We are a vegetation contractor. We keep rail cuttings, flood banks and road verges clear, and we build our own field equipment. On steep banks our crews still walk behind mowers or hang on ropes. We need a radio-controlled tracked tool carrier that drives a flail head while its operator stands clear.

It works all year in dust, brambles, chaff and rain. It reaches the bank through farm gates, yet must stand as wide as our transporter allows on the slope. The operator changes between the two on site, without tools. If the radio signal is lost, travel and flail must stop and the machine must hold on the slope. Our depots stock diesel and 12 V spares.

We will build 60 a year. Our works cuts, folds, welds, machines, paints and assembles. Regular suppliers provide castings, forgings, plastic and rubber mouldings, gears, springs, hydraulics and electronics.

| Need | Target or limit |
|---|---|
| Tool | 178 kg, centre of gravity 350 mm ahead of the lower hitch pins |
| Hitch | ISO 730 category 1: 22 mm pins, shoulders 683 mm apart; 19 mm top pin 460 mm higher |
| Tool drive | ISO 500 type 2 shaft end, 500 mm behind the lower pins; 1,000 rpm, 165 Nm |
| Tool lift | at least 300 mm at the lower pins |
| Following the ground sideways | at least 8° each way |
| Slope | 45° up, down and across |
| Travel speed | 8 km/h |
| Width over the tracks | 1,770 mm at work; at most 1,550 mm through gates |
| Length without tool | at most 2,000 mm |
| Mass without tool | at most 1,050 kg |
| Engine | under 19 kW, for its emission class |
| Running time | 4 h at full power |
| Cost | €32,000 a machine; €40,000 for all tooling |

---

**1. What a 45° bank asks**

I size for an estimated 1,160 kg plus the 178 kg tool: 1,338 × 9.81 = 13.1 kN. Climbing takes 13.1 × sin 45° = 9.3 kN, plus a tenth of the load on the ground for rolling, 0.9 kN: 10.2 kN in all. Across the slope, one track may carry nearly everything. For a stump hit by one idler I assume three machine weights, 39 kN.

**2. Wide on the bank, narrow at the gate**

A fixed 1,550 mm machine gives up 110 mm of footing on each side. Bolted spacers need a jack and tools. So each track slides 195 mm on two bars, and the width runs from 1,770 to 1,380 mm.

- With the whole machine on one track, each of its bars carries about 6.6 kN if they share evenly, 420 mm outside the edge of its outer bush. That is 2.8 kNm, or 171 MPa in a 54.7 mm bar. The 39 kN stump brings 510 MPa if it pushes both bars back, which would bend C45, and about 1,000 MPa if it lifts the idler, which stands close to the front bar. So the bars are of hard-chromed 42CrMo4, quenched and tempered, which bears about 650 MPa at this size. That is enough for the first blow but not for the second: before release the bars must also be thicker, with tubes, bushes and the room under the body worked out to match.
- Left and right bars share one tube at each end of the machine. Bars side by side would allow a longer bush span, but need more tubes and seats. I take the cheaper layout and accept bush centres only 123 mm apart.
- The outer bush then sees 6.6 × 558 / 123 = 30 kN, or 18 MPa on 55 × 30 mm of bronze.
- A 50/25 ram moves each track. Its pull at 200 bar is 1,473 mm² × 20 MPa = 29 kN. Drawing in should need about 15 kN with greased bushes and 22 kN at a friction of 0.15; both are estimates for bare rubber lugs. The steel spikes that 45° needs drag harder, perhaps past the ram's pull, so drawing in is to be tested with them on, and the rams enlarged if they stall. Lock valves hold the width.

**3. Lifting the flail without bending its shaft**

A front linkage that moves the pins 150 mm up and down, 500 mm ahead of the shaft end, works the cardan shaft at about 17°. I tip the whole body about a central pivot instead, so hitch and shaft end keep their places to each other.

- From 10° nose down to 15° up, the lower pins travel 377 mm.
- The tool's moment is 1.75 kN × 1.22 m = 2.1 kNm. Two 40/25 cylinders at the rear pull the nose up. At 120 bar they give 2 × 766 mm² × 12 MPa = 18.4 kN on a lever of at least 418 mm: 7.7 kNm.
- The body turns on 40 mm pins of 42CrMo4 in flanged bronze bushes. A bulkhead braces the two pivot towers.

**4. 1,000 rpm from less than 19 kW**

165 Nm at 1,000 rpm is 17.3 kW. A hydraulic tool drive at 80% efficiency would ask 21.6 kW of the engine, over the limit. Belts lose far less, so an 18.4 kW three-cylinder diesel drives through them.

- A three-rib belt runs 1:1 from the crank up to a countershaft, which drives the pumps. A second belt comes down 3:1 to the tool shaft. Folding the drive upward keeps the machine short.
- With a flail factor of 1.3 the second belt must carry 22.5 kW. At an estimated 4.8 kW a rib, that takes five ribs.
- The clutch sits on the fast countershaft, where it sees 55 × 1.3 = 72 Nm and can be a 120 Nm unit. On the tool shaft it would see 215 Nm.
- The C45 tool shaft carries 34 MPa in torsion at its 29 mm neck, or 45 MPa with the flail factor; C45 yields in shear at about 175 MPa.

**5. Driving the tracks**

Fourteen teeth on a 72 mm pitch give a 160 mm cord radius. The climb needs 10.2 × 0.160 / 2 = 0.82 kNm at each sprocket. A 255 cm³ radial piston motor gives 900 Nm directly and has a spring-applied brake. A small motor with a reducer would also do, but adds a gearbox and its oil on each side. At 8 km/h the sprocket turns at 132 rpm and takes 33.7 L/min; each 12 cm³ pump gives 36 L/min at 3,000 rpm.

**6. Keeping the tracks on**

Rollers swing in pairs, 12° each way, so they follow stones. Each idler slides on a fork against a spring held at 13.2 kN. The motor's peak in reverse pulls on the idler with 2 × 1,000 / 0.160 = 12.5 kN, so the spring stays put in normal driving and gives 30 mm at a stump. That holds only if the travel relief keeps to this peak: without losses, 280 bar would bring 1,136 Nm, or 14.2 kN. Its setting must be fixed before release. A grease adjuster lets the idler 50 mm back to change a track.

**7. Following the ground**

The hitch plate swivels 10° each way on a 210 mm journal. The tool's shaft passes through its 150 mm bore. Two pins in curved slots stop the swing. The lower pins drop into open hooks; the mast lug is slotted, so they seat even if the mast is 2 mm long or short.

**8. Fuel, cooling and radio**

- At 0.27 kg/kWh the engine burns 18.4 × 0.27 / 0.84 = 5.9 L/h, so the tank holds 30 L.
- The fan draws through a rear screen and reverses to blow chaff off. Hood and screen swing up together.
- The 12 V controller switches its outputs behind two stop relays in series. When the signal is lost the pumps centre, the brakes close, the clutch opens and the fuel is cut.
- A slope sensor on the controller's board keeps the flail low when the machine faces downhill. Past a set angle the controller lowers the nose and blocks lifting. The sensor tilts with the body, which may stand 15° nose up, so its limit is set 15° below the slope to be guarded. With the nose down it therefore acts sooner than it need.
- One sleeve of hoses arches to each motor and follows its slide. The ram hoses cross to the lower frame near the pivot, where tipping moves them least.

**Making 60 a year on €40,000 of tooling**

- Frames, body, hitch plate and hooks: laser-cut S355 plate, folded where needed and welded. Press dies would eat the tooling money. Windows in the plates save mass.
- Hood and covers: folded or flat sheet of 2 to 3 mm, painted.
- Shafts, pins and bronze bushes: turned. Seats are finished after welding.
- Sprockets: laser-cut 450 HB plate, 20 mm thick.
- Rollers, idlers and the large pulley: ductile iron, sand-cast and turned.
- Fuel tank: rotationally moulded HDPE, whose mould costs far less than a blow mould.
- Bought: engine, coolers, pumps, motors, cylinders, clutch, belts, rubber tracks, adjusters, bearings, seals, receiver and battery.

**Assembly and service**

1. Weld and coat the lower frame; press bushes and wipers into the guide tubes; bolt the tubes on and pin the rams.
2. Build each track unit complete, slide its bars in and pin its ram. Tighten the bar bolts last, with the tracks drawn in, so the bars line up.
3. Fit the tool shaft, tanks and battery in the body, then engine, countershaft, clutch and belts, then coolers, pumps and valves.
4. Fit covers, hood and hitch. Lower the body on, push in the pivot pins and hang the tilt cylinders.
5. In service, a window in each outer track plate reaches the adjuster's grease valve, and hatches reach the engine and oil fillers. Guides, pivots and bogies have grease nipples.

**Check against the brief**

- Hitch and shaft end: met, 500 mm apart. One departure from ISO 500 is a spline root of 29.6 mm instead of 31.1, which a stock hob cuts and a standard yoke clears.
- Tool drive: missed as a continuous rating. After two belts at 3% loss, 18.4 kW leaves 17.3 kW, with nothing for travel, fan or pumps. The shaft bears the torque; the belts do so by estimate, to be tested. In thick growth the machine must slow down. May 165 Nm be a short peak, or may the engine exceed 19 kW? The buyer must choose before engines are ordered.
- Tool and lift: met, 377 mm against 300 mm, with 7.7 kNm at the worst angle against 2.1 kNm from the tool.
- Sideways following: met, 10° against 8°.
- Slope: missed, for want of grip. It must equal the load on the ground, more than bare rubber lugs find on wet grass. So steel spikes must be added before release, once their size, number and hold in the tracks are worked out, and a line from above until tests prove them. Torque isn't shown yet: 11.2 kN against 10.2 kN leaves under a tenth on an estimated mass and drag, so it must be worked out again at the final mass. Grip, tipping and the engine's oil supply at 45° are to be tested. Facing downhill with the flail raised, the machine tips sooner than across the slope. The slope sensor keeps the flail low there, but before release tipping has to be worked out to set its limit, and the tracks lengthened if 45° leaves no margin.
- Speed: to be tested; 8 km/h needs 94% of the pump's flow. If pump and motor leak more than the other 6%, larger pumps are needed.
- Width: both sizes met, 1,770 mm at work and 1,380 mm against 1,550 mm at gates; drawing in with spikes on is to be tested.
- Length: met, 1,816 mm against 2,000 mm at its longest, nose fully down.
- Mass: missed, an estimated 1,160 kg. Before release the plates must lose at least 110 kg, plus whatever thicker bars, spikes and any longer tracks add, and their strength be worked out again.
- Engine: met, 18.4 kW against 19 kW.
- Running time: 5 h on level ground. To be tested on the slope, where fuel gathers away from the pick-up and the last litres may be out of reach. Nose uphill at 45° it is missed: 2.8² / 2 × 1.87 = 7.3 L stay behind the pick-up, and 22.7 L last 3.8 h, not 4 h. The tank needs a pick-up that follows the fuel.
- Stop on lost signal: to be tested. To hold at 45° each brake needs 9.3 × 0.160 / 2 = 0.74 kNm, which the motor's specification must still state.
- Dust, brambles, chaff and rain: not shown. Screen, wipers, seals and the control box's gasket are drawn; cooling in chaff and sealing in rain are to be tested.
- Cost: not costed. Laser-cut plate, shared guide tubes and the moulded tank serve it, but machine and tooling must be priced against €32,000 and €40,000 before orders go out.

Two more trade-offs remain. The short bush span makes the slides depend on grease: by estimate they lock at a friction of about 0.21. The rams stall sooner, above about 0.16; if tests come near that, the bushes must stand further apart. And the hood meets the rear guide above about 11° nose up, so it is opened with the tool lowered, which a label on it must still say.

The changes still due before release are not in the model yet: it has the 54.7 mm bars, bare rubber lugs, a fixed fuel pick-up and the heavy plates.

design.py (build123d, millimetres) builds the pieces and their assembly, and ends with product, the parts list, where each made piece names the folder of its shop programs. Its other words: bodies: what moves as one, the first standing still; joins: how the copies of a body hold; joints: a tree, each at 0 in the pose drawn; stops: copies that meet at the end of a range; loops: pins that close a linkage; couples: gears, screws, belts and cables; rolls: how it runs on the floor; springs: their two ends; cables: drawn only; order: each copy with the way it comes from, and how far; show: about six seconds of the product at work; along: threaded on before the wire is fixed; bends: pressed aside as the other moves; carries: the load of its use; yearly: how many are made in a year; spec: the ratings, loads, sizes and flows of such a product; drives: what moves each axis; tools: tool points with their payload. Part 1 of 5:

FILE: design.py
import math
from functools import cache

from build123d import *

# x is to the right, y forward, z up. The body's sizes are measured from its pivot, with the body level.

X, Y, Z = Vector(1, 0, 0), Vector(0, 1, 0), Vector(0, 0, 1)
SIDES = (1, -1)  # right, left
CUT = Mode.SUBTRACT

# Fasteners
THREAD_PITCH = {3: 0.5, 5: 0.8, 6: 1, 8: 1.25, 10: 1.5, 12: 1.75, 16: 2, 20: 2.5}
FINE_PITCH = 1.5  # of ports, glands and panel switches
LOCK_WASHER = (13, 19.5, 2.5)  # DIN 25201 M12: bore, across, thick
CLEAR = {3: 3.2, 5: 5.5, 6: 6.6, 8: 9, 10: 11, 12: 13.5, 16: 17.5, 20: 22}
FLATS = {3: 5.5, 5: 8, 6: 10, 8: 13, 10: 16, 12: 18, 16: 24, 20: 30}
HEAD = {5: 3.5, 6: 4, 8: 5.3, 10: 6.4, 12: 7.5, 16: 10, 20: 12.5}
NUT = {5: 4.7, 6: 5.2, 8: 6.8, 10: 8.4, 12: 10.8, 16: 14.8, 20: 18}
BUTTON = {3: (5.7, 1.65, 2), 5: (9.5, 2.75, 3), 6: (10.5, 3.3, 4), 8: (14, 4.4, 5)}  # across, high, key
WASHER_D, WASHER_T, PULLEY_WASHER_D, PULLEY_WASHER_T = 40, 4, 50, 5
WELD_GAP = 0.4  # a cut hole is so much wider than the boss that is welded into it
TIGHT = {30: 0.06, 48: 0.08, 59.5: 0.09, 60: 0.09, 220: 0.09}  # bushes are so much larger than their seats (H7)
SEAT_TIGHT = 0.02  # bearing seats are so much smaller than the outer ring (N7)
SHAFT_TIGHT, BALL_TIGHT, SHAFT_PLAY = 0.03, 0.01, 0.03  # shafts are so much larger than roller (n6) and ball (k5) bearings, and smaller than keyed hubs
RUN, WIDE_RUN = 0.1, 0.2  # pins are so much smaller than their bushes; the large bushes close more when they are pressed in
NIPPLE_D, NIPPLE_L = 8, 5.5  # grease nipples, DIN 71412
EDGE_BREAK = 0.3  # on the cut edges that a hand meets
LOW_HANG_HOLES, COUPLER_HANG_HOLES = [(-560, 240), (455, 240)], [(s * 185, 140) for s in SIDES]  # hold these plates on the router and hang them for coating
BEND_R = {1.5: 2, 2: 2.5, 3: 4, 5: 10}  # inside radius for each sheet thickness

# Rubber track 230 x 72 x 46
WIDTH, GAUGE_TRAVEL = 1770, 195
TRACK_W, LINK, LINKS, TEETH = 230, 72, 46, 14
TRACK_X = (WIDTH - TRACK_W) / 2
CORD_R = LINK * TEETH / math.tau
AXLE_Y = LINK * (LINKS - TEETH) / 4  # idler ahead, sprocket behind
WHEEL_R, CARCASS, LUG_H = 150, 24, 22
AXLE_Z = WHEEL_R + CARCASS + LUG_H
TREAD_GROOVE, LUG_SLANT = 28, 30
WINDOW_W, WINDOW_L, HORN_GAP, HORN_W, HORN_H = 24, 42, 32, 18, 22

# Sprocket and motor
SPROCKET_T, TOOTH_H = 20, 20
HUB_SPIGOT, HUB_PCD, MOTOR_SPIGOT, MOTOR_PCD, MOTOR_BOLTS = 90, 120, 152, 182, 6
MOTOR_END_X, MOTOR_FLANGE, PORT_R, PORT_ANGLE = 520, 18, 95, -10

# Track frame
END_X, END_T = 628, 15  # the end plate's inner face
INNER_X, INNER_T = END_X + END_T, 10
OUTER_X, OUTER_T = 865, 8
SPAN = OUTER_X - INNER_X - INNER_T
MID_X = OUTER_X - SPAN / 2
FRAME_LOW, FRAME_TOP, ROOF_T, ROOF_Y, WEB_T, SEAT_T = 85, 310, 6, 380, 10, 15
ROOF_TAIL, TAIL_W = 645, (66, 30)  # ribs that run on to the motor and the front slide
FRAME_REACH = 138  # from the sprocket's axis; the inner plate stays inside the track's loop, so the track can wander past it
FRAME_BOLT_R, FRAME_BOLT_ANGLES = 120, (180, 215)  # round the motor
GUARD_SCREWS = [(-378, 125), (-350, AXLE_Z), (-378, 267)]
BRACKET_X, BRACKET_T = 555, 5
BRACKET_LINE = [(-842, 192), (-842, 283), (-545, 347)]

# Rollers, bogies and idler
ROLLER_R, RIM_W, HUB_D, IDLER_HUB_D, HUB_L, WHEEL_SHAFT_L = 65, 28, 68, 104, 116, 120
RIM_GAP = HORN_GAP + 2 * HORN_W + 6  # a roller's two rims run on the track's inner face, outside the horns; the idler's one runs between them
ROLLER_Z = AXLE_Z - WHEEL_R + ROLLER_R
B6204, B6307, B2207 = (20, 47, 14), (35, 80, 21), (35, 72, 28)  # bore, outside, width
BEARING_AT, SEAL_W = {B6204: 34, B6307: 23}, {B6204: 7, B6307: 10}
CLIPS = {47: (49.5, 1.75, 1.85), 72: (75, 2.5, 2.65), 80: (83.5, 2.5, 2.65)}  # DIN 472: groove's diameter, clip's and groove's width
BOGIE_Y, BOGIE_Z, BOGIE_ARM, BOGIE_SWING, BOGIE_T = 200, 125, 100, 12, 8
BOGIE_TUBE_D, BOGIE_PIN_D, BOGIE_SPIGOT, BOGIE_BUSH_D, BOGIE_BUSH_L, BOGIE_FLANGE = 40, 25, 20, 30, 30, 3
BOGIE_TUBE_L, BOGIE_GREASE = SPAN - 2 * BOGIE_FLANGE - 1, 55
STOP_D, STOP_R = 25, 60
FORK_T, FORK_H, FORK_Z, YOKE_Y, YOKE_T, RECOIL = 20, 60, 250, 345, 15, 30
FORK_X, FORK_PLAY = (WHEEL_SHAFT_L + FORK_T) / 2, 1.6
FORK_WEBS = (260, 0)  # they guide the fork
SPRING_D, SPRING_WIRE, SPRING_COILS, SPRING_FREE, SPRING_L = 90, 18, 15, 459, 390  # 13.2 kN; the motor's peak pulls on the idler with 12.5 kN in reverse
SEAT_Y, TIE_ROD_L, TIE_ROD_Y = YOKE_Y - SPRING_L, 450, 392  # the tie rod keeps the spring at its length, wherever the adjuster stands
LET_BACK, TAKE_UP = 50, 20  # the grease adjuster lets the idler back to change a track, and pushes it forward to tighten one
ADJUSTER_D, ADJUSTER_BORE, ADJUSTER_COLLAR, ADJUSTER_SEAT, ADJUSTER_PILOT, ADJUSTER_BOLT_X = 50, 35, 14, 12, 10, 36
WEB_Y = SEAT_Y - ADJUSTER_SEAT - LET_BACK - ADJUSTER_COLLAR  # the web that the adjuster stands on
SPRING_GUIDE = (50, 4, SPRING_L - ADJUSTER_PILOT - RECOIL)  # across, wall, long

# Gauge slides
GUIDE_Y, GUIDE_Z = (-795, 600), 230
GUIDE_D, GUIDE_X, GUIDE_WALL = 70, 358, 5.5
BAR_D, BAR_L, SLIDE_RUN = 55, END_X - GAUGE_TRAVEL - 2, 0.3  # the bars' bolts are tightened last, with the tracks drawn in, which lines them up
GUIDE_SEATS, GUIDE_BUSH_L, WIPER_FLANGE, WIPER_D, WIPER_W = (59.5, 60), 30, 10, 63, 8
TUBE_X = GUIDE_X - WIPER_FLANGE
GUIDE_BUSH_X = END_X - BAR_L
GUIDE_NIPPLE_X = 275
SOCKET_L = END_X - BRACKET_X
GUIDE_LUG_T = 15
GUIDE_BOLTS = [(62, -45), (62, 62), (105, 10)]  # from the guide's axis, toward the middle of the machine
# The rams lie between the track frames, as near the middle between the bars as the body's swing allows; they slide a track up to a friction of 0.16 in its bushes
RAM_Y, RAM_Z, RAM_BASE_X, RAM_EYE_X, RAM_EYE_W, RAM_LUG_T = 180, 300, 40, 600, 30, 10
RAM_GAP = RAM_EYE_W + 1  # between the lugs
RAM_CYL, TILT_CYL, CYL_ROD = (60, 50), (50, 40), 25  # outside, bore

# Lower frame
LOW_X, LOW_T, LOW_Z, LOW_TOP = 303, 12, 150, 330
CROSS_TUBE, CROSS_Y, BELLY_T, BELLY_Z = (80, 60, 6), (-400, RAM_Y), 4, LOW_Z + 14
BRACE_T, BRACE_TOP = 8, (260, 335)  # in the middle, at the pivot towers
PIVOT_Z, PIVOT_D, PIVOT_BUSH_D, PIVOT_BOSS_D, PIVOT_BOSS_L, PIVOT_SPIGOT, PIVOT_PCD = 420, 40, 48, 90, 30, 65, 68
KEEPER_T, PIVOT_FLANGE, PIVOT_SEAT_L, PIVOT_GREASE = 8, 5, 45, 66
POSE, NOSE_UP, NOSE_DOWN = 10, 15, 10

# Tilt cylinders
TILT_X, TILT_PIN_D, TOP_EYE_W, LOW_EYE_W, EYE_PLAY = 380, 30, 22, 44, 0.3
TILT_BAR_D, TOP_PIN_D, BALL_D, BALL_W, SPACER_D, SPACER_FLOOR = 40, 25, 36, 26, 48, 12  # the top eyes are spherical
TILT_TOP, TILT_LOW = (-495, 520), (-424, 261)  # on the body, on the lower frame
TILT_BARREL_L, TRUNNION_SPIGOT = 455, 40
TOP_PIN_X = TILT_X + BALL_W / 2  # the pins end just short of this, and the bar short of the spacers' floors, so the bolts clamp balls and spacers to the body
TILT_BAR_X = TOP_PIN_X - BALL_W - SPACER_FLOOR - 1
TRUNNION_X = TILT_X + LOW_EYE_W / 2 + EYE_PLAY

# Upper frame
BODY_IN, BODY_T = 289, 8
BODY_OUT = BODY_IN + BODY_T
FLOOR_Z, FLOOR_T, SILL_Y, SILL_Z = -35, 5, -765, -78
TOP_Z, COVER_T = 582, 2
SIDE_TOP = TOP_Z - 5
REAR_Y, FIRE_Y, FIRE_T = -556, -540, 5
WALL_Y, WALL_T, NOSE_Y, NOSE_T = 188, 12, 768, 12
BROW_Y, NOSE_SLOPE = 460, 22
NOSE_TOP = round(SIDE_TOP - (NOSE_Y + NOSE_T - BROW_Y) * math.tan(math.radians(NOSE_SLOPE)))
REAR_BAR, LIFT_BAR = (66, 10), (50, 20)  # wide, thick
SLEEVE_HOLE, TILT_HOLE = (-283, 112), (-385, 112)  # hoses leave the body here
SLEEVE_GROMMET, TILT_GROMMET, OIL_GROMMET = (50, 64), (32, 44), (14, 24)  # bore, hole
FLOOR_HOLE, HAND_HOLE = (-225, 60), (96, 170, 385)  # for hoses; to reach the PTO's end: wide, long, where
HOSE_WINDOW, HOSE_WINDOWS = (90, 52, 15), [(67, 523), (-67, 523), (-200, 486)]  # in the drive wall

# Hood and covers
HOOD_W, HOOD_T = 600, 2
HOOD_LINE = [(-665, -30), (-690, -30), (-752, 555), (-650, TOP_Z), (-562, TOP_Z)]
SCREEN_W, SCREEN_LOW, SCREEN_TOP, SCREEN_CORNER, SCREEN_T = 535, 95, 572, 52, 1.5  # up the hood's rear face
MESH_T, SCREEN_BAR = 1, 16
SCREEN_STUDS = [(s * 281, v) for s in SIDES for v in (110, 330, 550)]
MESH_HOLE_D = 7  # the bought mesh floats on the studs until the frame clamps it
HINGE_X, HINGE_Y, HINGE_W, HINGE_R, LEAF_T, LEAF_L, HOOD_SWING = 210, -560, 52, 7, 5, 30, 90
HINGE_SCREWS = [(s * 15, 20) for s in SIDES]
STRUT_X, STRUT_LOW, STRUT_TOP, STRUT_PAD = 279.5, (-585, 5), (-580, 439), (32, 80, 8)  # the hood's gas spring
CATCH_X, CATCH_W, CATCH_SCREWS = 160, 12, (-706, -656)
PANEL_T, PANEL_FRONT = 3, -372
PANEL_SLOT = 6  # under the panel's front lip, which keeps hands from the fan belt and the silencer
PANEL_LINE = [(-558, TOP_Z), (-430, TOP_Z), (-414, 630), (PANEL_FRONT, 630), (PANEL_FRONT, TOP_Z + PANEL_SLOT)]
PANEL_SCREWS = [(x, -508) for x in (-270, -90, 90, 270)]
COVER_Y, SKIRT, SKIRT_SCREW = -370, 30, 19
COVER_SCREW_Y, NOSE_SCREW_AT = (-340, -90, 160, 410), (60, 290)
ENGINE_COVER, TANK_COVER = (-468, 190, 158, 549), (196, 560, 80, 505)  # y, y, z, z
COVER_LAP = 26
HATCH_D, HATCHES = 130, [(-35, -295), (-160, 375)]  # over the engine's filler and dipstick, and the oil tank's

# Fittings on top
CLEANER_X, CLEANER_Z, CLEANER_D, CLEANER_Y = -200, 655, 96, (-255, -40)
BAND_Y, CLEANER_IN_Y, CLEANER_OUT_Y = -70, -160, -330
BEACON_AT, ISOLATOR_AT, FILLER_AT = (-96, 20), (20, -55), (135, 280)
HANDLES, HANDLE_L = [(196, 70), (-125, -285)], 120
AERIAL_AT, MAST_L, STACK_AT = (12, -456), 214, (128, -464)
STACK_D, STACK_WALL, STACK_TOP, STACK_LOW, STACK_BEND, STACK_RUN, GROMMET_D = 32, 2, 677, 515, 50, 115, 38
STACK_FLANGE_T, STACK_STUDS = 4, [(s * 32, 0) for s in SIDES]
EYE_X, REAR_STOP_AT = 266, (85, -335)  # the stop button stands behind the cross panel, clear of tracks and tool

# Engine, cooler and exhaust
CRANK_Z, FAN_Z, FAN_R, FAN_BELT_Y, FAN_PULLEY_R, ALTERNATOR = 135, 300, 185, -452, 52, (165, 112)
ENGINE_FRONT, FAN_EARS = -428, 78
MOUNTS, MOUNT_H, FOOT_T = [(s * 238, y) for s in SIDES for y in (-370, -75)], 40, 10
EXHAUST_AT, EXHAUST_EARS, SILENCER_X, SILENCER_Z, SILENCER_D, SILENCER_L, TAIL_Y = (118, -250, 410), 38, 222, 445, 110, 270, -150
SHIELD_SCREWS, SHIELD_Z = (-90, 90), SILENCER_Z + SILENCER_D / 2 + 14
SHROUD_T, SHROUD_X, SHROUD_Z, SHROUD_DEPTH, RING_R, RING_L, RING_ARC = 3, 248, (20, 540), 72, 195, 60, 359.8
SHROUD_BOLTS = [(s * 215, z) for s in SIDES for z in (150, 505)]
COOLER_SEAL, COOLER_SEAL_Z = (25, 26), (38, 527)  # high and thick; it is squeezed to 19
GUARD_SLOT, GUARD_PITCH, GUARD_HOLE_R, GUARD_POSTS = 8, 10.5, 45, [(150, s * 150) for s in SIDES]
RADIATOR_Y, RADIATOR_SCREWS, SPIGOT_L = (-618, -562), (110, 450), 62
WATER_TOP, WATER_LOW, OIL_PORTS = (200, 462), (-200, 75), [(-270, 190), (-270, 440)]
OIL_COOLER_SCREWS = [(s * 200, z) for s in SIDES for z in (85, 505)]

# Belt drive and power take-off
COUNTER_Z, SHAFT_D = 406, 35
GROOVE_PITCH, GROOVE_EDGE, GROOVE_W, GROOVE_DEPTH, GROOVE_ANGLE = 15, 9, 12.7, 14, 36  # SPA, ISO 4183
PUMP_GROOVES, PTO_GROOVES = 3, 5
PULLEY_W, PTO_PULLEY_W = ((grooves - 1) * GROOVE_PITCH + 2 * GROOVE_EDGE for grooves in (PUMP_GROOVES, PTO_GROOVES))
PULLEY_R, CLUTCH_R, PTO_PULLEY_R, DATUM = 70, 50, 150, 2.8
PUMP_BELT_Y, PTO_BELT_Y = 14, 66
PULLEY_L, PULLEY_HUB_D, RECESS_D, RECESS_L = 58, 60, 54, 13  # the pump belt's pulleys take their end bolts in a recess, so the engine lifts out past the PTO pulley
CRANK_HUB_Y, COUNTER_HUB_Y = (PUMP_BELT_Y + PULLEY_W - PULLEY_L, PUMP_BELT_Y + PULLEY_W - RECESS_L), (PUMP_BELT_Y + RECESS_L, PUMP_BELT_Y + PULLEY_L)
# Each belt has a sprung roller on the back of its slack run: the pivot, the arm's length and its angle, for belts of 1007 and 1232
PUMP_ARM, PTO_ARM, JOCKEY_R, TENSIONER_PEG = ((-112, 170), 115, 65), ((121, 251), 90, 115), 45, 18
PUMP_JOCKEY_W, PTO_JOCKEY_W, SPRING_CASES = 48, 76, [(56, 40), (64, 38)]  # the tensioners' cases: across, long
PTO_HUB_Y, PTO_BEARINGS, PTO_HOUSING_Y, PTO_HOUSING_D, PTO_END_Y = (125, 183), (191, 252), (187, 287), 96, 370  # the end lies 500 behind the hitch pins, as ISO 730 asks
SPLINES, SPLINE_MODULE, SPLINE_ANGLE, SPLINE_D, SPLINE_T, SPLINE_L = 21, 25.4 / 16, 30, 34.87, 2.39, 65  # ISO 500 type 2, for 1000 rpm
SPLINE_ROOT = 29.6  # a stock hob cuts deeper than the standard's 31.1
NECK_L, LOCK_GROOVE = 16, (25.5, 29.4, 6)  # the hob's run-out; the yoke's locking groove: from the end, across, radius
KEY_W, KEY_H, KEY_DEPTH, KEY_L = 10, 8, 5, 40  # DIN 6885
CARRIER_Y, CARRIER_L, CARRIER_D, CARRIER_NOSE = 180, 110, 150, 86
CARRIER_BEARINGS, CARRIER_BOLTS = (4, 64), [(a * 58, b * 26) for a in SIDES for b in SIDES]
PUMP_PILOT, PUMP_BOLT_X, PUMP_SHAFT_D, PUMP_KEY_W = 82.55, 53.2, 19.05, 4.78  # SAE A, with the 3/4 inch shaft and 3/16 inch key
PUMP_Y = CARRIER_Y + CARRIER_L
PUMP_PORTS, PUMP_PORT_Z = (-66, -42, 42, 66), 115
CLUTCH_Y, CLUTCH_TAB = (COUNTER_HUB_Y[1], 180), 105
UNIT_PCD, UNIT_D, UNIT_T = 124, 150, 14  # the PTO housing's flange
SHAFT_GUARD_Y, SHAFT_GUARD_W, SHAFT_GUARD_SCREWS = (226, 756), 79, [(62, s * 188) for s in SIDES]  # a tunnel for the tool's cardan shaft

# Coupler
JOURNAL_D, JOURNAL_BORE, JOURNAL_SPIGOT, COUPLER_HUB_L, COUPLER_HUB_D, COUPLER_BUSH_D, COUPLER_FLANGE = 210, 150, 158, 36, 250, 220, 4
JOURNAL_L = COUPLER_HUB_L + 2 * COUPLER_FLANGE + 0.5
RING_PCD, RING_T, COUPLER_Y, COUPLER_T, SWIVEL = 184, 10, 790, 15, 10
STOP_PIN_D, STOP_PIN_R, STOP_PIN_ANGLES, STOP_PIN_PLAY = 24, 240, (60, 120), 1.5
JOURNAL_THREAD, JOURNAL_NIPPLE = 26, 22.5  # deep; degrees
# ISO 730 category 1: the tool's pin shoulders are 683 apart and go between the hooks; its mast is a fork, 44.5 inside, that goes over the lug
HITCH_SPAN, HITCH_PLAY, HITCH_PIN, TOP_PIN, MAST_H, HITCH_Z, HITCH_REACH, HOOK_T, MAST_T = 683, 3, 23, 19.5, 460, -160, 65, 25, 25
HOOK_X = (HITCH_SPAN + HITCH_PLAY + HOOK_T) / 2
RIB_Z, RIB_T, RIB_H = -150, 20, 35

# Tanks, valves and electrics
FUEL_X, FUEL_Y, FUEL_TOP, FUEL_WALL, NECK_D, NECK_TOP, SENDER_AT = 92, (225, 555), 530, 5, 40, 625, (225, 495)
CAP_D, CAP_PITCH, NECK_THREAD = 33, 2, 18  # M33 x 2
STRAP_Y, STRAP_W, STRAP_T, STRAP_SINK, STRAP_SET = (345, 435), 30, 2, 4, 5
OIL_X, OIL_Y, OIL_TOP, OIL_T, OIL_FOOT_T = (-284, -84), (228, 584), 340, 3, 12  # short and tall: at 50 degrees the neck stays in air and the suction pipe in oil
OIL_LEVEL, BAFFLE_Y, OIL_FEET, OIL_FOOT_X, DRAIN_AT = 245, 352, (330, 530), (-250, -120), (-175, 265)
FILTER_AT, FILTER_D, FILTER_EARS, FILTER_PAD_T, SUCTION_AT, SUCTION = (-215, 300), 66, 48, 10, (-225, 470), (25, 2, 375)
OIL_NECK_AT, OIL_NECK_TOP, LEVEL_SWITCH_AT, SUCTION_TOP, ELBOW_ANGLE = (-160, 385), 555, (-180, 440), 380, 52
VALVE_X, VALVE_Z, VALVE_L = (-262, -182), (230, 390), 110
VALVE_BOLTS = [(-222, 215), (-222, 405)]
TRAP_AT, RECEIVER_AT, FUSE_Z, FUSE_EARS = (225, 400), (-15, 385), 523, 26
BATTERY_EARTH, ENGINE_EARTH = (50, 240), (175, 200)  # on the nose plate, on the drive wall
BATTERY, BATTERY_X = (207, 175, 190), 184  # DIN L1
BOX_Y, BOX_Z, BOX_W, BOX_H, BOX_DEPTH, BOX_T = 665, 285, 146, 236, 88, 2
GASKET_T, GASKET_SET = 2, 1.6  # as cut, as squeezed
BOX_SCREWS = [(a * 88, b * 85) for a in SIDES for b in SIDES]
GLANDS, GLAND_D = [(u, -93) for u in (-44, 0, 44)] + [(0, 97)], 25
BOARD, BOARD_T, BOARD_AT, BOARD_SCREWS, STANDOFF_H = (124, 140), 1.6, 2, [(a * 57, b * 65) for a in SIDES for b in (-1, 0, 1)], 10
LOOM_PLUG_V, PANEL_PLUG = -53, (-36, -8)  # on the board
TOP_PLUG_V, TOP_PLUGS = 59, {"radio": -38, "rear stop": -18, "governor": 16, "minus": 33.4, "plus": 40.6}
STOP_AT, KEY_AT, METER_AT, LAMPS = (-32, 25), (32, 25), (0, 78), [(u, -25) for u in (-45, -15, 15, 45)]

BODY = Pos(0, 0, PIVOT_Z) * Rot(POSE, 0, 0)


def outline(points):
    """A face with these corners. A third number rounds its corner, or chamfers it if it is negative."""
    spots, edges, ends = [Vector(p[0], p[1]) for p in points], [], []
    for k, (point, spot) in enumerate(zip(points, spots)):
        size = point[2] if len(point) > 2 else 0
        back, on = (spots[k - 1] - spot).normalized(), (spots[(k + 1) % len(spots)] - spot).normalized()
        half = math.radians(back.get_angle(on)) / 2
        leg = size / math.tan(half) if size > 0 else -size
        ends.append((spot + back * leg, spot + on * leg))
        if size > 0:
            edges.append(Edge.make_three_point_arc(ends[k][0], spot + (back + on).normalized() * (size / math.sin(half) - size), ends[k][1]))
        elif size < 0:
            edges.append(Edge.make_line(*ends[k]))
    edges += [Edge.make_line(ends[k - 1][1], ends[k][0]) for k in range(len(ends)) if (ends[k - 1][1] - ends[k][0]).length > 1e-6]
    face = Face(Wire(edges))
    return face if face.normal_at().Z > 0 else -face


def both_sides(half):
    """The corners of a symmetric outline, from its right half."""
    return half + [(-p[0], *p[1:]) for p in reversed(half) if p[0]]


def both_faces(half):
    """The corners of a symmetric outline, from its upper half."""
    return half + [(p[0], -p[1], *p[2:]) for p in reversed(half) if p[1]]


def faces_of(line, t):
    """The two faces of a sheet that lies to the right of a line, as corners with their bend radii."""
    spots, near, far = [Vector(*p) for p in line], [], []
    ways = [(b - a).normalized() for a, b in zip(spots, spots[1:])]
    for spot, a, b in zip(spots, ways[:1] + ways, ways + ways[-1:]):
        other, turn = spot + (a + b).cross(Z) * (t / (1 + a.dot(b))), round(a.cross(b).Z, 6)
        near.append((spot.X, spot.Y, (BEND_R[t] + t * (turn < 0)) * bool(turn)))
        far.append((other.X, other.Y, (BEND_R[t] + t * (turn > 0)) * bool(turn)))
    return near, far


def folded(line, t):
    """The section of a sheet that is folded along a line."""
    near, far = faces_of(line, t)
    return outline(near + far[::-1])


def turned(points):
    """The half section (radius, z) of a round piece."""
    return Plane.XZ * outline(points)


def tapped_end(d, depth, z, way, drilled=0):
    """Corners of a blind tapped hole in the end face at z, from its drill point to its mouth."""
    core, deep = round(d - THREAD_PITCH[d] + 0.01, 1) / 2, drilled or depth + 3 * THREAD_PITCH[d]
    return [(0, z + way * (deep + core / math.tan(math.radians(59)))), (core, z + way * deep), (core, z + way * depth), (d / 2, z + way * depth), (d / 2, z)]


def circle_of(pcd, count, start=0):
    return [(pcd / 2 * math.cos(a), pcd / 2 * math.sin(a)) for a in (math.radians(start + 360 * k / count) for k in range(count))]


def moved(points, u, v):
    return [(p[0] + u, p[1] + v) for p in points]


def holes(points, d):
    """Round holes in the sketch at hand."""
    with Locations(*points):
        Circle(d / 2, mode=CUT)


def window(u0, u1, v0, v1, r):
    """A rounded opening in the sketch at hand."""
    with Locations(((u0 + u1) / 2, (v0 + v1) / 2)):
        RectangleRounded(u1 - u0, v1 - v0, r, mode=CUT)


def aim(at, way):
    """The place that turns a piece's z axis along a way."""
    return Location(Plane(at, x_dir=Y if abs(way.X) > 0.9 else X, z_dir=way))


def block(x, y, z, r=0, mode=Mode.ADD):
    """A block between three pairs of limits, its upright edges rounded, in the part at hand."""
    extrude(Plane.XY.offset(min(z)) * outline([(x[0], y[0], r), (x[1], y[0], r), (x[1], y[1], r), (x[0], y[1], r)]), abs(z[1] - z[0]), mode=mode)


def boss(at, way, d, length, mode=Mode.ADD):
    """A round boss, or a hole, from a point along a way, in the part at hand."""
    with Locations(aim(at, way)):
        Cylinder(d / 2, length, align=(Align.CENTER, Align.CENTER, Align.MIN), mode=mode)


def drill(at, way, d, depth):
    boss(at, way, d, depth, CUT)


def slot(at, way, along, long, d, depth):
    """A slot through a wall of the part at hand, so long between its centres."""
    with BuildSketch(Plane(at, x_dir=along, z_dir=way)) as sketch:
        SlotCenterToCenter(long, d)
    extrude(sketch.sketch, depth, mode=CUT)


def break_edges(piece, t, size):
    """Chamfers the cut edges of the sheet at hand on both its faces; those of its screw holes stay square."""
    def square(edge):
        a, b = (face.normal_at(edge.position_at(0.5)) for face in piece.faces() if edge in face.edges())
        return abs(a.dot(b)) < 0.5

    if size:
        chamfer([edge for edge in piece.edges() if abs(edge.length - t) > 0.01 and not (edge.is_closed and edge.radius < 10) and square(edge)], size)


def on_body(x, y, z):
    return (BODY * Pos(x, y, z)).position


def with_body(way):
    return way.rotate(Axis.X, POSE)


HOOD_FACE = Plane((0, *HOOD_LINE[1]), x_dir=X, z_dir=X.cross(Vector(0, *HOOD_LINE[2]) - Vector(0, *HOOD_LINE[1])))  # z points outward
NOSE_FACE = Pos(0, BROW_Y, TOP_Z) * Rot(-NOSE_SLOPE, 0, 0)
TILT_LINE = Vector(0, *TILT_LOW) - on_body(0, *TILT_TOP)
TILT_L = TILT_LINE.length


def tilt_length(angle):
    """The tilt cylinders' length between their pins, with the nose so far up."""
    return (Vector(0, *TILT_TOP).rotate(Axis.X, angle) + Z * PIVOT_Z - Vector(0, *TILT_LOW)).length


def strut_length(angle):
    """The gas spring's length between its pins, with the hood so far open."""
    hinge = Vector(0, HINGE_Y, TOP_Z + HINGE_R)
    return ((Vector(0, *STRUT_TOP) - hinge).rotate(Axis.X, -angle) + hinge - Vector(0, *STRUT_LOW)).length


def arm_end(arm, long=None):
    """Where a tensioner's roller stands, or a point so far along its arm."""
    (x, z), reach, angle = arm
    return moved(circle_of(2 * (long or reach), 1, angle), x, z)[0]


def cover_screws(cover):
    y0, y1, z0, z1 = cover
    count = 3 if y1 - y0 > 500 else 2
    return [(y0 + 12 + (y1 - y0 - 24) * k / (count - 1), z) for k in range(count) for z in (z0 + 12, z1 - 12)]


SKIRT_SCREWS = [(y, TOP_Z - SKIRT_SCREW) for y in COVER_SCREW_Y]
NOSE_SCREWS = [tuple((NOSE_FACE * Pos(0, v, -SKIRT_SCREW)).position)[1:] for v in NOSE_SCREW_AT]
STOP_PINS = [(STOP_PIN_R * math.cos(math.radians(a)), STOP_PIN_R * math.sin(math.radians(a))) for a in STOP_PIN_ANGLES]
STRAP_TOP = FUEL_TOP - STRAP_SINK + STRAP_T
STRAP_SCREW_Z, STRAP_SCREW_X = STRAP_TOP + 19, FUEL_X - 17
BATTERY_TOP = FLOOR_Z + BATTERY[2] - STRAP_SINK + STRAP_T
BATTERY_SCREW_Z, BATTERY_SCREW_Y = BATTERY_TOP + 19, NOSE_Y - BATTERY[1] - 21
TILT_STROKE, STRUT_STROKE = tilt_length(-NOSE_DOWN) - tilt_length(NOSE_UP), strut_length(HOOD_SWING) - strut_length(0)
SHAFT_GUARD_MID = sum(SHAFT_GUARD_Y) / 2
UNIT_BOLTS, JOURNAL_BOLTS = circle_of(UNIT_PCD, 4, 45), circle_of(RING_PCD, 4, 45)


# ---------------------------------------------------------------- lower frame and gauge slides

@cache
def make_lower_side():
    rear, front = GUIDE_Y[0] + GUIDE_D / 2 + 3, GUIDE_Y[1] - GUIDE_D / 2 - 3
    with BuildPart() as plate:
        with BuildSketch(Plane.YZ):
            add(outline([(rear, LOW_Z, 15), (front, LOW_Z, 15), (front, LOW_TOP, 15), (RAM_Y + 150, LOW_TOP, 120), (0, PIVOT_Z + 82, 65), (-190, LOW_TOP, 120), (rear, LOW_TOP, 15)]))
            holes([(0, PIVOT_Z)], PIVOT_SPIGOT + WELD_GAP)
            holes([TILT_LOW], TRUNNION_SPIGOT + WELD_GAP)
            window(RAM_Y - 52, RAM_Y + 35, RAM_Z - 35, RAM_Z + 35, 25)
            holes([(y - math.copysign(u, y), GUIDE_Z + v) for y in GUIDE_Y for u, v in GUIDE_BOLTS], 12)
            holes(LOW_HANG_HOLES, CLEAR[6])
            for y0, y1 in ((-290, -100), (300, 430)):
                window(y0, y1, 200, 280, 35)
        extrude(amount=LOW_T / 2, both=True)
    return plate.part


@cache
def make_cross_tube():
    w, h, wall = CROSS_TUBE
    with BuildPart() as tube:
        with BuildSketch(Plane.YZ):
            RectangleRounded(w, h, 2 * wall)
            RectangleRounded(w - 2 * wall, h - 2 * wall, wall, mode=CUT)
        extrude(amount=LOW_X, both=True)
        drill((0, 0, -h / 2), Z, 6, wall)  # vent
    return tube.part


@cache
def make_belly_plate(edge=EDGE_BREAK):
    with BuildPart() as plate:
        with BuildSketch():
            Rectangle(2 * LOW_X, CROSS_Y[1] - CROSS_Y[0] - CROSS_TUBE[0])
            with GridLocations(400, 440, 2, 2):
                Circle(20, mode=CUT)  # drains
        extrude(amount=BELLY_T)
        break_edges(plate, BELLY_T, edge)
    return plate.part


@cache
def make_ram_anchor():
    foot = LOW_Z + CROSS_TUBE[1] - RAM_Z
    with BuildPart() as plate:
        with BuildSketch(Plane.XZ):
            add(outline(both_sides([(RAM_BASE_X + 40, foot), (RAM_BASE_X + 26, 28, 25)])))
            holes([(s * RAM_BASE_X, 0) for s in SIDES], 20.5)
        extrude(amount=RAM_LUG_T / 2, both=True)
    return plate.part


def make_tower_brace():  # a bulkhead from side to side under the pivot
    foot, (middle, ends) = BELLY_Z + BELLY_T, BRACE_TOP
    with BuildPart() as plate:
        with BuildSketch(Plane.XZ):
            add(outline(both_sides([(LOW_X, foot, -10), (LOW_X, ends), (LOW_X - 30, ends, 15), (LOW_X - 160, middle, 80)])))
        extrude(amount=BRACE_T / 2, both=True)
    return plate.part


@cache
def make_trunnion():
    shoulder, end, r = TILT_X - LOW_EYE_W / 2 - EYE_PLAY - LOW_X, TRUNNION_X - LOW_X, (TILT_PIN_D - RUN) / 2
    with BuildPart() as pin:
        revolve(turned([(0, 0), (TRUNNION_SPIGOT / 2, 0, -1), (TRUNNION_SPIGOT / 2, LOW_T), (24, LOW_T), (24, shoulder, -1), (r, shoulder), (r, end, -1), *tapped_end(12, 25, end, -1)[::-1]]))
    return pin.part


@cache
def make_pivot_boss():
    end = LOW_T + PIVOT_BOSS_L
    with BuildPart() as hub:
        revolve(turned([(PIVOT_D / 2, 0, -1), (PIVOT_SPIGOT / 2, 0, -1), (PIVOT_SPIGOT / 2, LOW_T), (PIVOT_BOSS_D / 2, LOW_T), (PIVOT_BOSS_D / 2, end, -1), (PIVOT_D / 2, end, -1)]))
        for u, v in circle_of(PIVOT_PCD, 3):
            revolve(Pos(u, v) * turned([*tapped_end(8, 15, end, -1), (0, end)]), Axis((u, v, 0), Z), mode=CUT)
    return hub.part


@cache
def make_pivot_pin():
    r, length = (PIVOT_D - WIDE_RUN) / 2, LOW_X + LOW_T + PIVOT_BOSS_L - BODY_OUT + PIVOT_SEAT_L
    with BuildPart() as pin:
        revolve(turned([(0, -length), (r, -length, -1.5), (r, 0), (PIVOT_BOSS_D / 2 - 1, 0, -0.5), (PIVOT_BOSS_D / 2 - 1, KEEPER_T, -1),
                        *tapped_end(NIPPLE_D, 8, KEEPER_T, -1, KEEPER_T + PIVOT_GREASE + 3)[::-1]]))
        with Locations(Plane.XY.offset(KEEPER_T)), Locations(*circle_of(PIVOT_PCD, 3)):
            Hole(CLEAR[8] / 2, KEEPER_T)
        drill((0, 0, -PIVOT_GREASE), X, 4, PIVOT_D)  # grease way
    return pin.part


def flanged_bush(bore, outside, length, flange_d, flange):
    """Half section of a bronze bush that goes into its seat toward -z."""
    r = (outside + TIGHT[outside]) / 2
    return turned([(bore / 2, -length, -0.3), (r, -length, -0.8), (r, 0), (flange_d / 2, 0), (flange_d / 2, flange, -0.5), (bore / 2, flange, -0.8)])


@cache
def make_pivot_bush():
    with BuildPart() as bush:
        revolve(flanged_bush(PIVOT_D, PIVOT_BUSH_D, PIVOT_SEAT_L - 1, 62, PIVOT_FLANGE))
    return bush.part


GUIDE_STEPS = (GUIDE_BUSH_X, GUIDE_BUSH_X + GUIDE_BUSH_L + 2, TUBE_X)


@cache
def make_guide_tube():  # in one length; its bush seats are honed after the lugs are welded on
    with BuildPart() as tube:
        with BuildSketch(Plane.YZ):
            Circle(GUIDE_D / 2)
            Circle(GUIDE_D / 2 - GUIDE_WALL, mode=CUT)
        extrude(amount=TUBE_X, both=True)
        for s in SIDES:
            for d, x0, x1 in zip(GUIDE_SEATS, GUIDE_STEPS, GUIDE_STEPS[1:]):
                drill((s * x0, 0, 0), s * X, d, x1 - x0)
            drill((s * GUIDE_NIPPLE_X, 0, 0), Y, NIPPLE_D, GUIDE_D)
        drill((0, 0, 0), Y, 5, GUIDE_D)  # breather, where the tube isn't stretched
    return tube.part


@cache
def make_guide_lug():
    with BuildPart() as plate:
        with BuildSketch(Plane.YZ):
            add(outline([(-50, -48, 45), (50, -72, 20), (128, -72, 15), (128, 112, 15), (45, 112, 30), (-50, 32, 45)]))
            holes([(0, 0)], GUIDE_D + WELD_GAP)
            holes(GUIDE_BOLTS, CLEAR[12])
        extrude(amount=GUIDE_LUG_T / 2, both=True)
    return plate.part


@cache
def make_guide_bush():
    r = (GUIDE_SEATS[0] + TIGHT[GUIDE_SEATS[0]]) / 2
    with BuildPart() as bush:
        revolve(turned([(BAR_D / 2, 0, -0.5), (r, 0, -0.2), (r, GUIDE_BUSH_L, -0.5), (BAR_D / 2, GUIDE_BUSH_L, -0.8)]))
    return bush.part


@cache
def make_wiper_bush():  # its flange ends the guide tube and holds the wiper
    r, floor = (GUIDE_SEATS[1] + TIGHT[GUIDE_SEATS[1]]) / 2, WIPER_FLANGE - WIPER_W
    with BuildPart() as bush:
        revolve(turned([(BAR_D / 2, floor - GUIDE_BUSH_L, -0.5), (r, floor - GUIDE_BUSH_L, -0.8), (r, 0), (GUIDE_D / 2, 0), (GUIDE_D / 2, WIPER_FLANGE, -0.8), (WIPER_D / 2, WIPER_FLANGE, -0.5),
                        (WIPER_D / 2, floor), (BAR_D / 2, floor, -0.8)]))
    return bush.part


@cache
def make_slide_bar():
    r = (BAR_D - SLIDE_RUN) / 2
    with BuildPart() as bar:
        revolve(turned([(0, -BAR_L), (r, -BAR_L, -2), (r, 0, -1), *tapped_end(16, 30, 0, -1)[::-1]]))
    return bar.part


@cache
def make_end_washer():
    with BuildPart() as washer:
        with BuildSketch():
            Circle(WASHER_D / 2)
            holes([(0, 0)], CLEAR[12])
        extrude(amount=WASHER_T)
    return washer.part


@cache
def make_pulley_washer():
    with BuildPart() as washer:
        with BuildSketch():
            Circle(PULLEY_WASHER_D / 2)
            holes([(0, 0)], CLEAR[12])
        extrude(amount=PULLEY_WASHER_T)
    return washer.part


def make_tilt_bar():
    with BuildPart() as bar:
        revolve(turned(both_faces([*tapped_end(12, 25, TILT_BAR_X, -1), (TILT_BAR_D / 2, TILT_BAR_X)])))
    return bar.part


def make_tilt_spacer():  # a cap on the tilt bar, with the pin for the cylinder's top eye
    length, r, bore, pin = TOP_PIN_X - BALL_W - BODY_OUT, SPACER_D / 2, (TILT_BAR_D + RUN) / 2, (TOP_PIN_D - RUN / 2) / 2
    floor, end = length - SPACER_FLOOR, length + BALL_W - 0.5
    with BuildPart() as cap:
        revolve(turned([(bore, 0, -1), (r, 0, -0.5), (r, length, -2), (pin, length), (pin, end, -1), (CLEAR[12] / 2, end), (CLEAR[12] / 2, floor), (bore, floor)]))
    return cap.part


# ---------------------------------------------------------------- track frames

MOTOR_HOLES = moved(circle_of(MOTOR_PCD, MOTOR_BOLTS, PORT_ANGLE), -AXLE_Y, AXLE_Z)
FRAME_BOLTS = [moved(circle_of(2 * FRAME_BOLT_R, 1, angle), -AXLE_Y, AXLE_Z)[0] for angle in FRAME_BOLT_ANGLES]
BOGIE_PIVOTS = [(s * BOGIE_Y, BOGIE_Z) for s in (-1, 1)]


@cache
def make_inner_plate():
    rear, front = -AXLE_Y - FRAME_REACH, GUIDE_Y[1] + 72
    with BuildPart() as plate:
        with BuildSketch(Plane.YZ):
            add(outline([(rear, FRAME_LOW - 5, 100), (480, FRAME_LOW - 5, 40), (front, 155, 25), (front, FRAME_TOP, 30), (rear, FRAME_TOP, 100)]))
            holes([(-AXLE_Y, AXLE_Z)], MOTOR_SPIGOT + 1)
            holes(MOTOR_HOLES, CLEAR[12])
            holes(FRAME_BOLTS, 10)
            holes([(GUIDE_Y[1], GUIDE_Z)], CLEAR[16])
            holes(BOGIE_PIVOTS, BOGIE_PIN_D)
            holes(moved(BOGIE_PIVOTS, 0, STOP_R), STOP_D + WELD_GAP)
        extrude(amount=INNER_T / 2, both=True)
    return plate.part


@cache
def make_outer_plate():
    r = (FRAME_TOP - FRAME_LOW) / 2
    front = AXLE_Y + r - LET_BACK  # a slack track passes over it
    with BuildPart() as plate:
        with BuildSketch(Plane.YZ):
            add(outline([(-ROOF_Y - 20, FRAME_LOW, 10), (front, FRAME_LOW, r), (front, FRAME_TOP, r), (-ROOF_Y - 20, FRAME_TOP, 10)]))
            holes(BOGIE_PIVOTS, BOGIE_SPIGOT)
            holes(moved(BOGIE_PIVOTS, 0, STOP_R), STOP_D + WELD_GAP)
            holes(GUARD_SCREWS, 8)
            window(WEB_Y - 175, WEB_Y - 45, FORK_Z - 38, FORK_Z + 38, 20)  # reaches the adjuster's grease valve
            window(AXLE_Y - LET_BACK - 25, AXLE_Y + 25, AXLE_Z - 25, AXLE_Z + 25, 24)
        extrude(amount=OUTER_T / 2, both=True)
    return plate.part


@cache
def make_sprocket_guard():
    r = (FRAME_TOP - FRAME_LOW) / 2
    with BuildPart() as plate:
        with BuildSketch(Plane.YZ):
            add(outline([(-330, FRAME_LOW, 10), (-330, FRAME_TOP, 10), (-AXLE_Y - r, FRAME_TOP, r), (-AXLE_Y - r, FRAME_LOW, r)]))
            holes(GUARD_SCREWS, CLEAR[8])
        extrude(amount=PANEL_T / 2, both=True)
    return plate.part


@cache
def make_roof():
    with BuildPart() as plate:
        with BuildSketch():
            half = [(SPAN / 2, ROOF_Y), (TAIL_W[0] - SPAN / 2, ROOF_Y, 10), (TAIL_W[1] - SPAN / 2, ROOF_TAIL, 8), (-SPAN / 2, ROOF_TAIL)]
            add(outline(both_faces(half)))
        extrude(amount=-ROOF_T)
    return plate.part


def web(low):
    """The outline of a cross wall of the track frame."""
    x0, x1, top = OUTER_X - SPAN - TRACK_X, OUTER_X - TRACK_X, FRAME_TOP - ROOF_T
    return outline([(x0, low), (x1, low), (x1, top, -8), (x0, top, -8)])


@cache
def make_fork_web():
    with BuildPart() as plate:
        with BuildSketch(Plane.XZ):
            add(web(FORK_Z - 57))
            holes([(0, FORK_Z)], SPRING_D + 4)
            with Locations(*[(s * FORK_X, FORK_Z) for s in SIDES]):  # each arm is guided on both its faces
                Rectangle(FORK_T + FORK_PLAY, FORK_H + FORK_PLAY, mode=CUT)
        extrude(amount=WEB_T / 2, both=True)
    return plate.part


@cache
def make_spring_web():
    with BuildPart() as plate:
        with BuildSketch(Plane.XZ):
            add(web(FORK_Z - 47))
            holes([(0, FORK_Z)], ADJUSTER_D + 1)
            holes([(s * ADJUSTER_BOLT_X, FORK_Z) for s in SIDES], CLEAR[8])
        extrude(amount=SEAT_T / 2, both=True)
    return plate.part


@cache
def make_stop_bar():
    with BuildPart() as bar:
        Cylinder(STOP_D / 2, SPAN + 12)
    return bar.part


@cache
def make_ram_lug():
    reach = INNER_X - RAM_EYE_X
    with BuildPart() as plate:
        with BuildSketch(Plane.XZ):
            add(outline([(reach, -70), (reach, FRAME_TOP - RAM_Z), (15, 26, 20), (-26, 26, 20), (-26, -20, 20)]))
            holes([(0, 0)], 20.5)
        extrude(amount=RAM_LUG_T / 2, both=True)
    return plate.part


@cache
def make_front_pad():
    with BuildPart() as plate:
        with BuildSketch(Plane.YZ):
            RectangleRounded(136, 130, 12)
            holes([(0, 0)], CLEAR[16])
        extrude(amount=END_T / 2, both=True)
    return plate.part


@cache
def make_front_bracket():
    with BuildPart() as hood:
        extrude(Plane.YZ * folded([(-58, 0), (-58, 58), (58, 58), (58, 0)], BRACKET_T), SOCKET_L / 2, both=True)
    return hood.part


@cache
def make_socket():
    with BuildPart() as sleeve:
        revolve(turned([(BAR_D / 2, 0, -1), (GUIDE_D / 2, 0, -0.5), (GUIDE_D / 2, SOCKET_L, -0.5), (BAR_D / 2, SOCKET_L, -0.5)]))
    return sleeve.part


@cache
def make_end_plate():
    with BuildPart() as plate:
        with BuildSketch(Plane.YZ):
            add(outline([(-855, 165, 25), (-660, FRAME_LOW - 5, 40), (-460, FRAME_LOW - 5, 30), (-460, 300, 30), (-530, 350, 20), (-855, 350, 35)]))
            holes([(-AXLE_Y, AXLE_Z)], MOTOR_SPIGOT + WELD_GAP)
            holes(MOTOR_HOLES, CLEAR[12])
            holes(FRAME_BOLTS, CLEAR[10])
            holes([(GUIDE_Y[0], GUIDE_Z)], CLEAR[16])
        extrude(amount=END_T / 2, both=True)
    return plate.part


@cache
def make_right_bracket(edge=EDGE_BREAK):
    (y, low), *_ = BRACKET_LINE
    with BuildPart() as bracket:
        extrude(Plane.YZ * folded(BRACKET_LINE, BRACKET_T), SOCKET_L)
        extrude(Plane.XZ.offset(-y) * outline([(12, low), (SOCKET_L, low), (SOCKET_L, low + 38)]), -BRACKET_T, mode=CUT)
        break_edges(bracket, BRACKET_T, edge)
    return bracket.part


@cache
def make_left_bracket(edge=EDGE_BREAK):
    with BuildPart() as bracket:
        add(mirror(make_right_bracket(edge), Plane.YZ, mode=Mode.PRIVATE))
    return bracket.part

@cache
def make_bracket_cheek(edge=EDGE_BREAK):
    low, knee, tip = faces_of(BRACKET_LINE, BRACKET_T)[1]
    with BuildPart() as plate:
        with BuildSketch(Plane.YZ):
            add(outline([(low[0], low[1] - 5), knee, tip, (tip[0], 310), (-620, 300, 100), (-745, low[1] - 5, 20)]))
            holes([(GUIDE_Y[0], GUIDE_Z)], GUIDE_D + WELD_GAP)
        extrude(amount=BRACKET_T / 2, both=True)
        break_edges(plate, BRACKET_T, edge)
    return plate.part


# ---------------------------------------------------------------- running gear

def on_track(run):
    """The place on the track's loop at that run along its cords, from the top of the sprocket forward."""
    straight, bend = 2 * AXLE_Y, math.pi * CORD_R
    half, run = divmod(run, straight + bend)
    return Rot(180 * half, 0, 0) * Pos(0, min(run, straight) - AXLE_Y, 0) * Rot(-math.degrees(max(run - straight, 0) / CORD_R), 0, 0)


@cache
def make_track():
    root, reach = WHEEL_R + CARCASS - 10, (TRACK_W - TREAD_GROOVE) / 2
    lug = outline([(-21, root), (21, root), (10, AXLE_Z + 1), (-10, AXLE_Z + 1)])
    horn = Plane.YZ * outline([(-14, WHEEL_R + 3), (14, WHEEL_R + 3), (6, WHEEL_R - HORN_H), (-6, WHEEL_R - HORN_H)])
    with BuildPart() as track:
        with BuildSketch(Plane.YZ):
            SlotCenterToCenter(2 * AXLE_Y, 2 * (WHEEL_R + CARCASS))
        extrude(amount=TRACK_W / 2, both=True)
        for s in SIDES:  # two staggered rows of slanted lugs
            one = Solid.extrude(Pos(s * TREAD_GROOVE / 2, LUG_SLANT / 2) * (Plane.YZ * lug), (s * (reach + 2), -LUG_SLANT, 0))
            with Locations(*[on_track((k + 0.5 + s / 4) * LINK) for k in range(LINKS)]):
                add(one)
        with BuildPart(mode=Mode.INTERSECT) as crown:
            with BuildSketch(Plane.YZ):
                SlotCenterToCenter(2 * AXLE_Y, 2 * AXLE_Z)
            extrude(amount=TRACK_W / 2, both=True)
            chamfer([e for e in crown.edges() if abs(e.center().X) > 1], 14)
        with BuildSketch(Plane.YZ):
            SlotCenterToCenter(2 * AXLE_Y, 2 * WHEEL_R)
        extrude(amount=TRACK_W / 2, both=True, mode=CUT)
        with Locations(*[on_track(k * LINK) * Pos(0, 0, WHEEL_R + CARCASS / 2) for k in range(LINKS)]):
            Box(WINDOW_W, WINDOW_L, CARCASS + 10, mode=CUT)
        with Locations(*[on_track((k + 0.5) * LINK) * Pos(x, 0, 0) for k in range(LINKS) for x in (HORN_GAP / 2, -HORN_GAP / 2 - HORN_W)]):
            add(Solid.extrude(horn, X * HORN_W))  # guide horns of the steel cores
    return track.part


@cache
def make_sprocket():
    tooth = outline([(WHEEL_R - 5, -19.5), (WHEEL_R + TOOTH_H, -7, 5), (WHEEL_R + TOOTH_H, 7, 5), (WHEEL_R - 5, 19.5)])
    with BuildPart() as wheel:
        with BuildSketch():
            Circle(WHEEL_R)
            with PolarLocations(0, TEETH, 90):
                add(tooth)
            holes([(0, 0)], HUB_SPIGOT + WELD_GAP)
            holes(circle_of(HUB_PCD, MOTOR_BOLTS), CLEAR[12])
            holes(circle_of(208, MOTOR_BOLTS, 30), 42)
        extrude(amount=SPROCKET_T / 2, both=True)
    return wheel.part


def wheel_bore(bearing):
    """Corners of a roller's or idler's bore, from -z to +z: a plain seat with two circlip grooves."""
    r, (groove, _, wide), at = (bearing[1] - SEAT_TIGHT) / 2, CLIPS[bearing[1]], BEARING_AT[bearing] + bearing[2]
    half = [(r, at), (groove / 2, at), (groove / 2, at + wide), (r, at + wide), (r, HUB_L / 2, -1)]
    return [(p[0], -p[1], *p[2:]) for p in reversed(half)] + half


ROLLER_SIDE = [(ROLLER_R, HUB_L / 2, -2), (ROLLER_R, RIM_GAP / 2), (HUB_D / 2, RIM_GAP / 2, 6)]
IDLER_SIDE = [(IDLER_HUB_D / 2, HUB_L / 2, -1), (IDLER_HUB_D / 2 + 1.5, 7, 10), (WHEEL_R - 24, 7, 4), (WHEEL_R - 21, RIM_W / 2), (WHEEL_R, RIM_W / 2, -2)]


@cache
def make_roller():
    with BuildPart() as wheel:
        revolve(turned(wheel_bore(B6204) + both_faces(ROLLER_SIDE)))
    return wheel.part


@cache
def make_idler():
    with BuildPart() as wheel:
        revolve(turned(wheel_bore(B6307) + both_faces(IDLER_SIDE)))
    return wheel.part


def axle(bearing, bolt, depth, collar):
    """Half section of a wheel's fixed shaft, with a collar between the bearings and a tapped hole in each end."""
    r, end, at = (bearing[0] + BALL_TIGHT) / 2, WHEEL_SHAFT_L / 2, BEARING_AT[bearing]
    return turned(both_faces([*tapped_end(bolt, depth, end, -1), (r, end, -1), (r, at), (collar / 2, at, -0.3)]))


@cache
def make_wheel_shaft():
    with BuildPart() as shaft:
        revolve(axle(B6204, 12, 26, 26))
    return shaft.part


@cache
def make_idler_shaft():
    with BuildPart() as shaft:
        revolve(axle(B6307, 16, 32, 44))
    return shaft.part


@cache
def make_bogie_plate():
    drop, notch = ROLLER_Z - BOGIE_Z, math.radians(BOGIE_SWING) + math.asin(STOP_D / 2 / STOP_R)
    flank = [(r * math.sin(notch), r * math.cos(notch)) for r in (STOP_R + 14, STOP_R - 14)]
    with BuildPart() as plate:
        with BuildSketch(Plane.YZ):
            add(outline(both_sides([(BOGIE_ARM + 27, drop - 27, 25), (BOGIE_ARM + 27, drop + 24, 25), (60, 30, 20), (50, flank[0][1], 5), (*flank[0], 2), (*flank[1], 4)])))
            holes([(0, 0)], BOGIE_TUBE_D + WELD_GAP)
            holes([(s * BOGIE_ARM, drop) for s in SIDES], 12.5)
        extrude(amount=BOGIE_T / 2, both=True)
    return plate.part


@cache
def make_bogie_tube():  # holds grease between its bushes
    end = BOGIE_TUBE_L / 2
    with BuildPart() as tube:
        revolve(turned(both_faces([(14, end - BOGIE_BUSH_L - 1), (BOGIE_BUSH_D / 2, end - BOGIE_BUSH_L - 1), (BOGIE_BUSH_D / 2, end, -0.6), (BOGIE_TUBE_D / 2, end, -0.5)])))
    return tube.part


@cache
def make_bogie_bush():
    with BuildPart() as bush:
        revolve(flanged_bush(BOGIE_PIN_D, BOGIE_BUSH_D, BOGIE_BUSH_L, 39, BOGIE_FLANGE))
    return bush.part


@cache
def make_bogie_pin():
    r, spigot, start, end = (BOGIE_PIN_D - RUN) / 2, (BOGIE_SPIGOT - RUN) / 2, -SPAN - INNER_T, OUTER_T - 0.5
    with BuildPart() as pin:
        revolve(turned([*tapped_end(NIPPLE_D, 8, start, 1, BOGIE_GREASE + 3), (r, start, -1), (r, 0, -0.5), (spigot, 0), (spigot, end, -0.8), *tapped_end(12, 25, end, -1)[::-1]]))
        drill((0, 0, start + BOGIE_GREASE), X, 4, BOGIE_PIN_D)  # grease way
    return pin.part


@cache
def make_fork_arm():
    tail, low, top = FORK_WEBS[1] - TAKE_UP - 15, FORK_Z - FORK_H / 2, FORK_Z + FORK_H / 2
    with BuildPart() as plate:
        with BuildSketch(Plane.YZ):
            add(outline([(tail, low, -4), (YOKE_Y + 45, low, 60), (AXLE_Y + 22, AXLE_Z - 45, 30), (AXLE_Y + 42, AXLE_Z + 22, 30), (YOKE_Y + 65, top, 60), (tail, top, -4)]))
            holes([(AXLE_Y, AXLE_Z)], 16.5)
        extrude(amount=FORK_T / 2, both=True)
    return plate.part


@cache
def make_yoke():
    with BuildPart() as plate:
        with BuildSketch(Plane.XZ):
            RectangleRounded(WHEEL_SHAFT_L, SPRING_D + 6, 4)
            holes([(0, 0)], CLEAR[20])
        extrude(amount=YOKE_T / 2, both=True)
    return plate.part


def tube_section(d, wall):
    with BuildSketch() as sketch:
        Circle(d / 2)
        Circle(d / 2 - wall, mode=CUT)
    return sketch.sketch


@cache
def make_spring_guide():
    with BuildPart() as tube:
        extrude(tube_section(*SPRING_GUIDE[:2]), SPRING_GUIDE[2])
    return tube.part


@cache
def make_recoil_spring():
    with BuildPart() as spring:
        extrude(tube_section(SPRING_D, SPRING_WIRE), SPRING_L)
    return spring.part


# ---------------------------------------------------------------- upper frame

@cache
def make_body_side():
    front = NOSE_Y + NOSE_T
    *step, lip = faces_of(PANEL_LINE, TOP_Z - SIDE_TOP)[1][1:]
    tab = [(y, z, 5) for y, z, *_ in [(lip[0], SIDE_TOP), *reversed(step)]]  # it closes the end of the cross panel's step
    with BuildPart() as plate:
        with BuildSketch(Plane.YZ):
            add(outline([(SILL_Y, SILL_Z, 8), (20, -68, 200), (RAM_Y - 20, FLOOR_Z - FLOOR_T - 2, 200), (front, FLOOR_Z - FLOOR_T - 2), (front, NOSE_TOP), (BROW_Y - 1, SIDE_TOP),
                         *tab, (REAR_Y, SIDE_TOP), (REAR_Y, 70, 30), (-665, FLOOR_Z, 30), (SILL_Y, FLOOR_Z, 15)]))
            holes([(0, 0)], PIVOT_SPIGOT - 5 + WELD_GAP)
            holes([TILT_TOP], TILT_BAR_D + WELD_GAP)
            holes([SLEEVE_HOLE], SLEEVE_GROMMET[1])
            holes([TILT_HOLE], TILT_GROMMET[1])
            for y0, y1, z0, z1 in (ENGINE_COVER, TANK_COVER):
                window(y0 + COVER_LAP, y1 - COVER_LAP, z0 + COVER_LAP, z1 - COVER_LAP, 40)
            window(BOX_Y - BOX_W / 2 - 3, BOX_Y + BOX_W / 2 + 3, BOX_Z - BOX_H / 2 - 2, BOX_Z + BOX_H / 2 + 2, 3)
            holes(cover_screws(ENGINE_COVER) + cover_screws(TANK_COVER) + SKIRT_SCREWS + NOSE_SCREWS + moved(BOX_SCREWS, BOX_Y, BOX_Z), 6)
            holes([(y, STRAP_SCREW_Z) for y in STRAP_Y], 5)
            holes([STRUT_LOW], 8)
        extrude(amount=BODY_T / 2, both=True)
    return plate.part


@cache
def make_floor(edge=EDGE_BREAK):
    with BuildPart() as plate:
        extrude(Plane.YZ * folded([(SILL_Y, SILL_Z), (SILL_Y, FLOOR_Z), (NOSE_Y, FLOOR_Z)], FLOOR_T), BODY_IN, both=True)
        with BuildSketch(Plane.XY.offset(FLOOR_Z)):
            for points, d in ((MOUNTS, CLEAR[10]), ([(x, y) for x in OIL_FOOT_X for y in OIL_FEET], CLEAR[8]), ([(s * CATCH_X, y) for s in SIDES for y in CATCH_SCREWS], CLEAR[5]),
                              ([(STRAP_SCREW_X, y) for y in STRAP_Y] + [(BATTERY_X, BATTERY_SCREW_Y)], 5), ([(s * x, SHAFT_GUARD_MID + y) for s in SIDES for x, y in SHAFT_GUARD_SCREWS], 5),
                              ([(0, -250)], 120), ([DRAIN_AT], 48)):
                with Locations(*points):
                    Circle(d / 2)
            with Locations((FLOOR_HOLE[0], FLOOR_HOLE[1] + 50)):
                RectangleRounded(80, 100, 20)
            with Locations((0, HAND_HOLE[2])):
                RectangleRounded(*HAND_HOLE[:2], 25)
            with Locations((BODY_IN, 0), (-BODY_IN, 0)):  # room for the pivot seats' welds
                RectangleRounded(2 * PIVOT_SEAT_L, 70, 10)
        extrude(amount=-FLOOR_T, mode=CUT)
        break_edges(plate, FLOOR_T, edge)
    return plate.part


COOLER_PIPES = [(WATER_TOP, 44), (WATER_LOW, 44)]
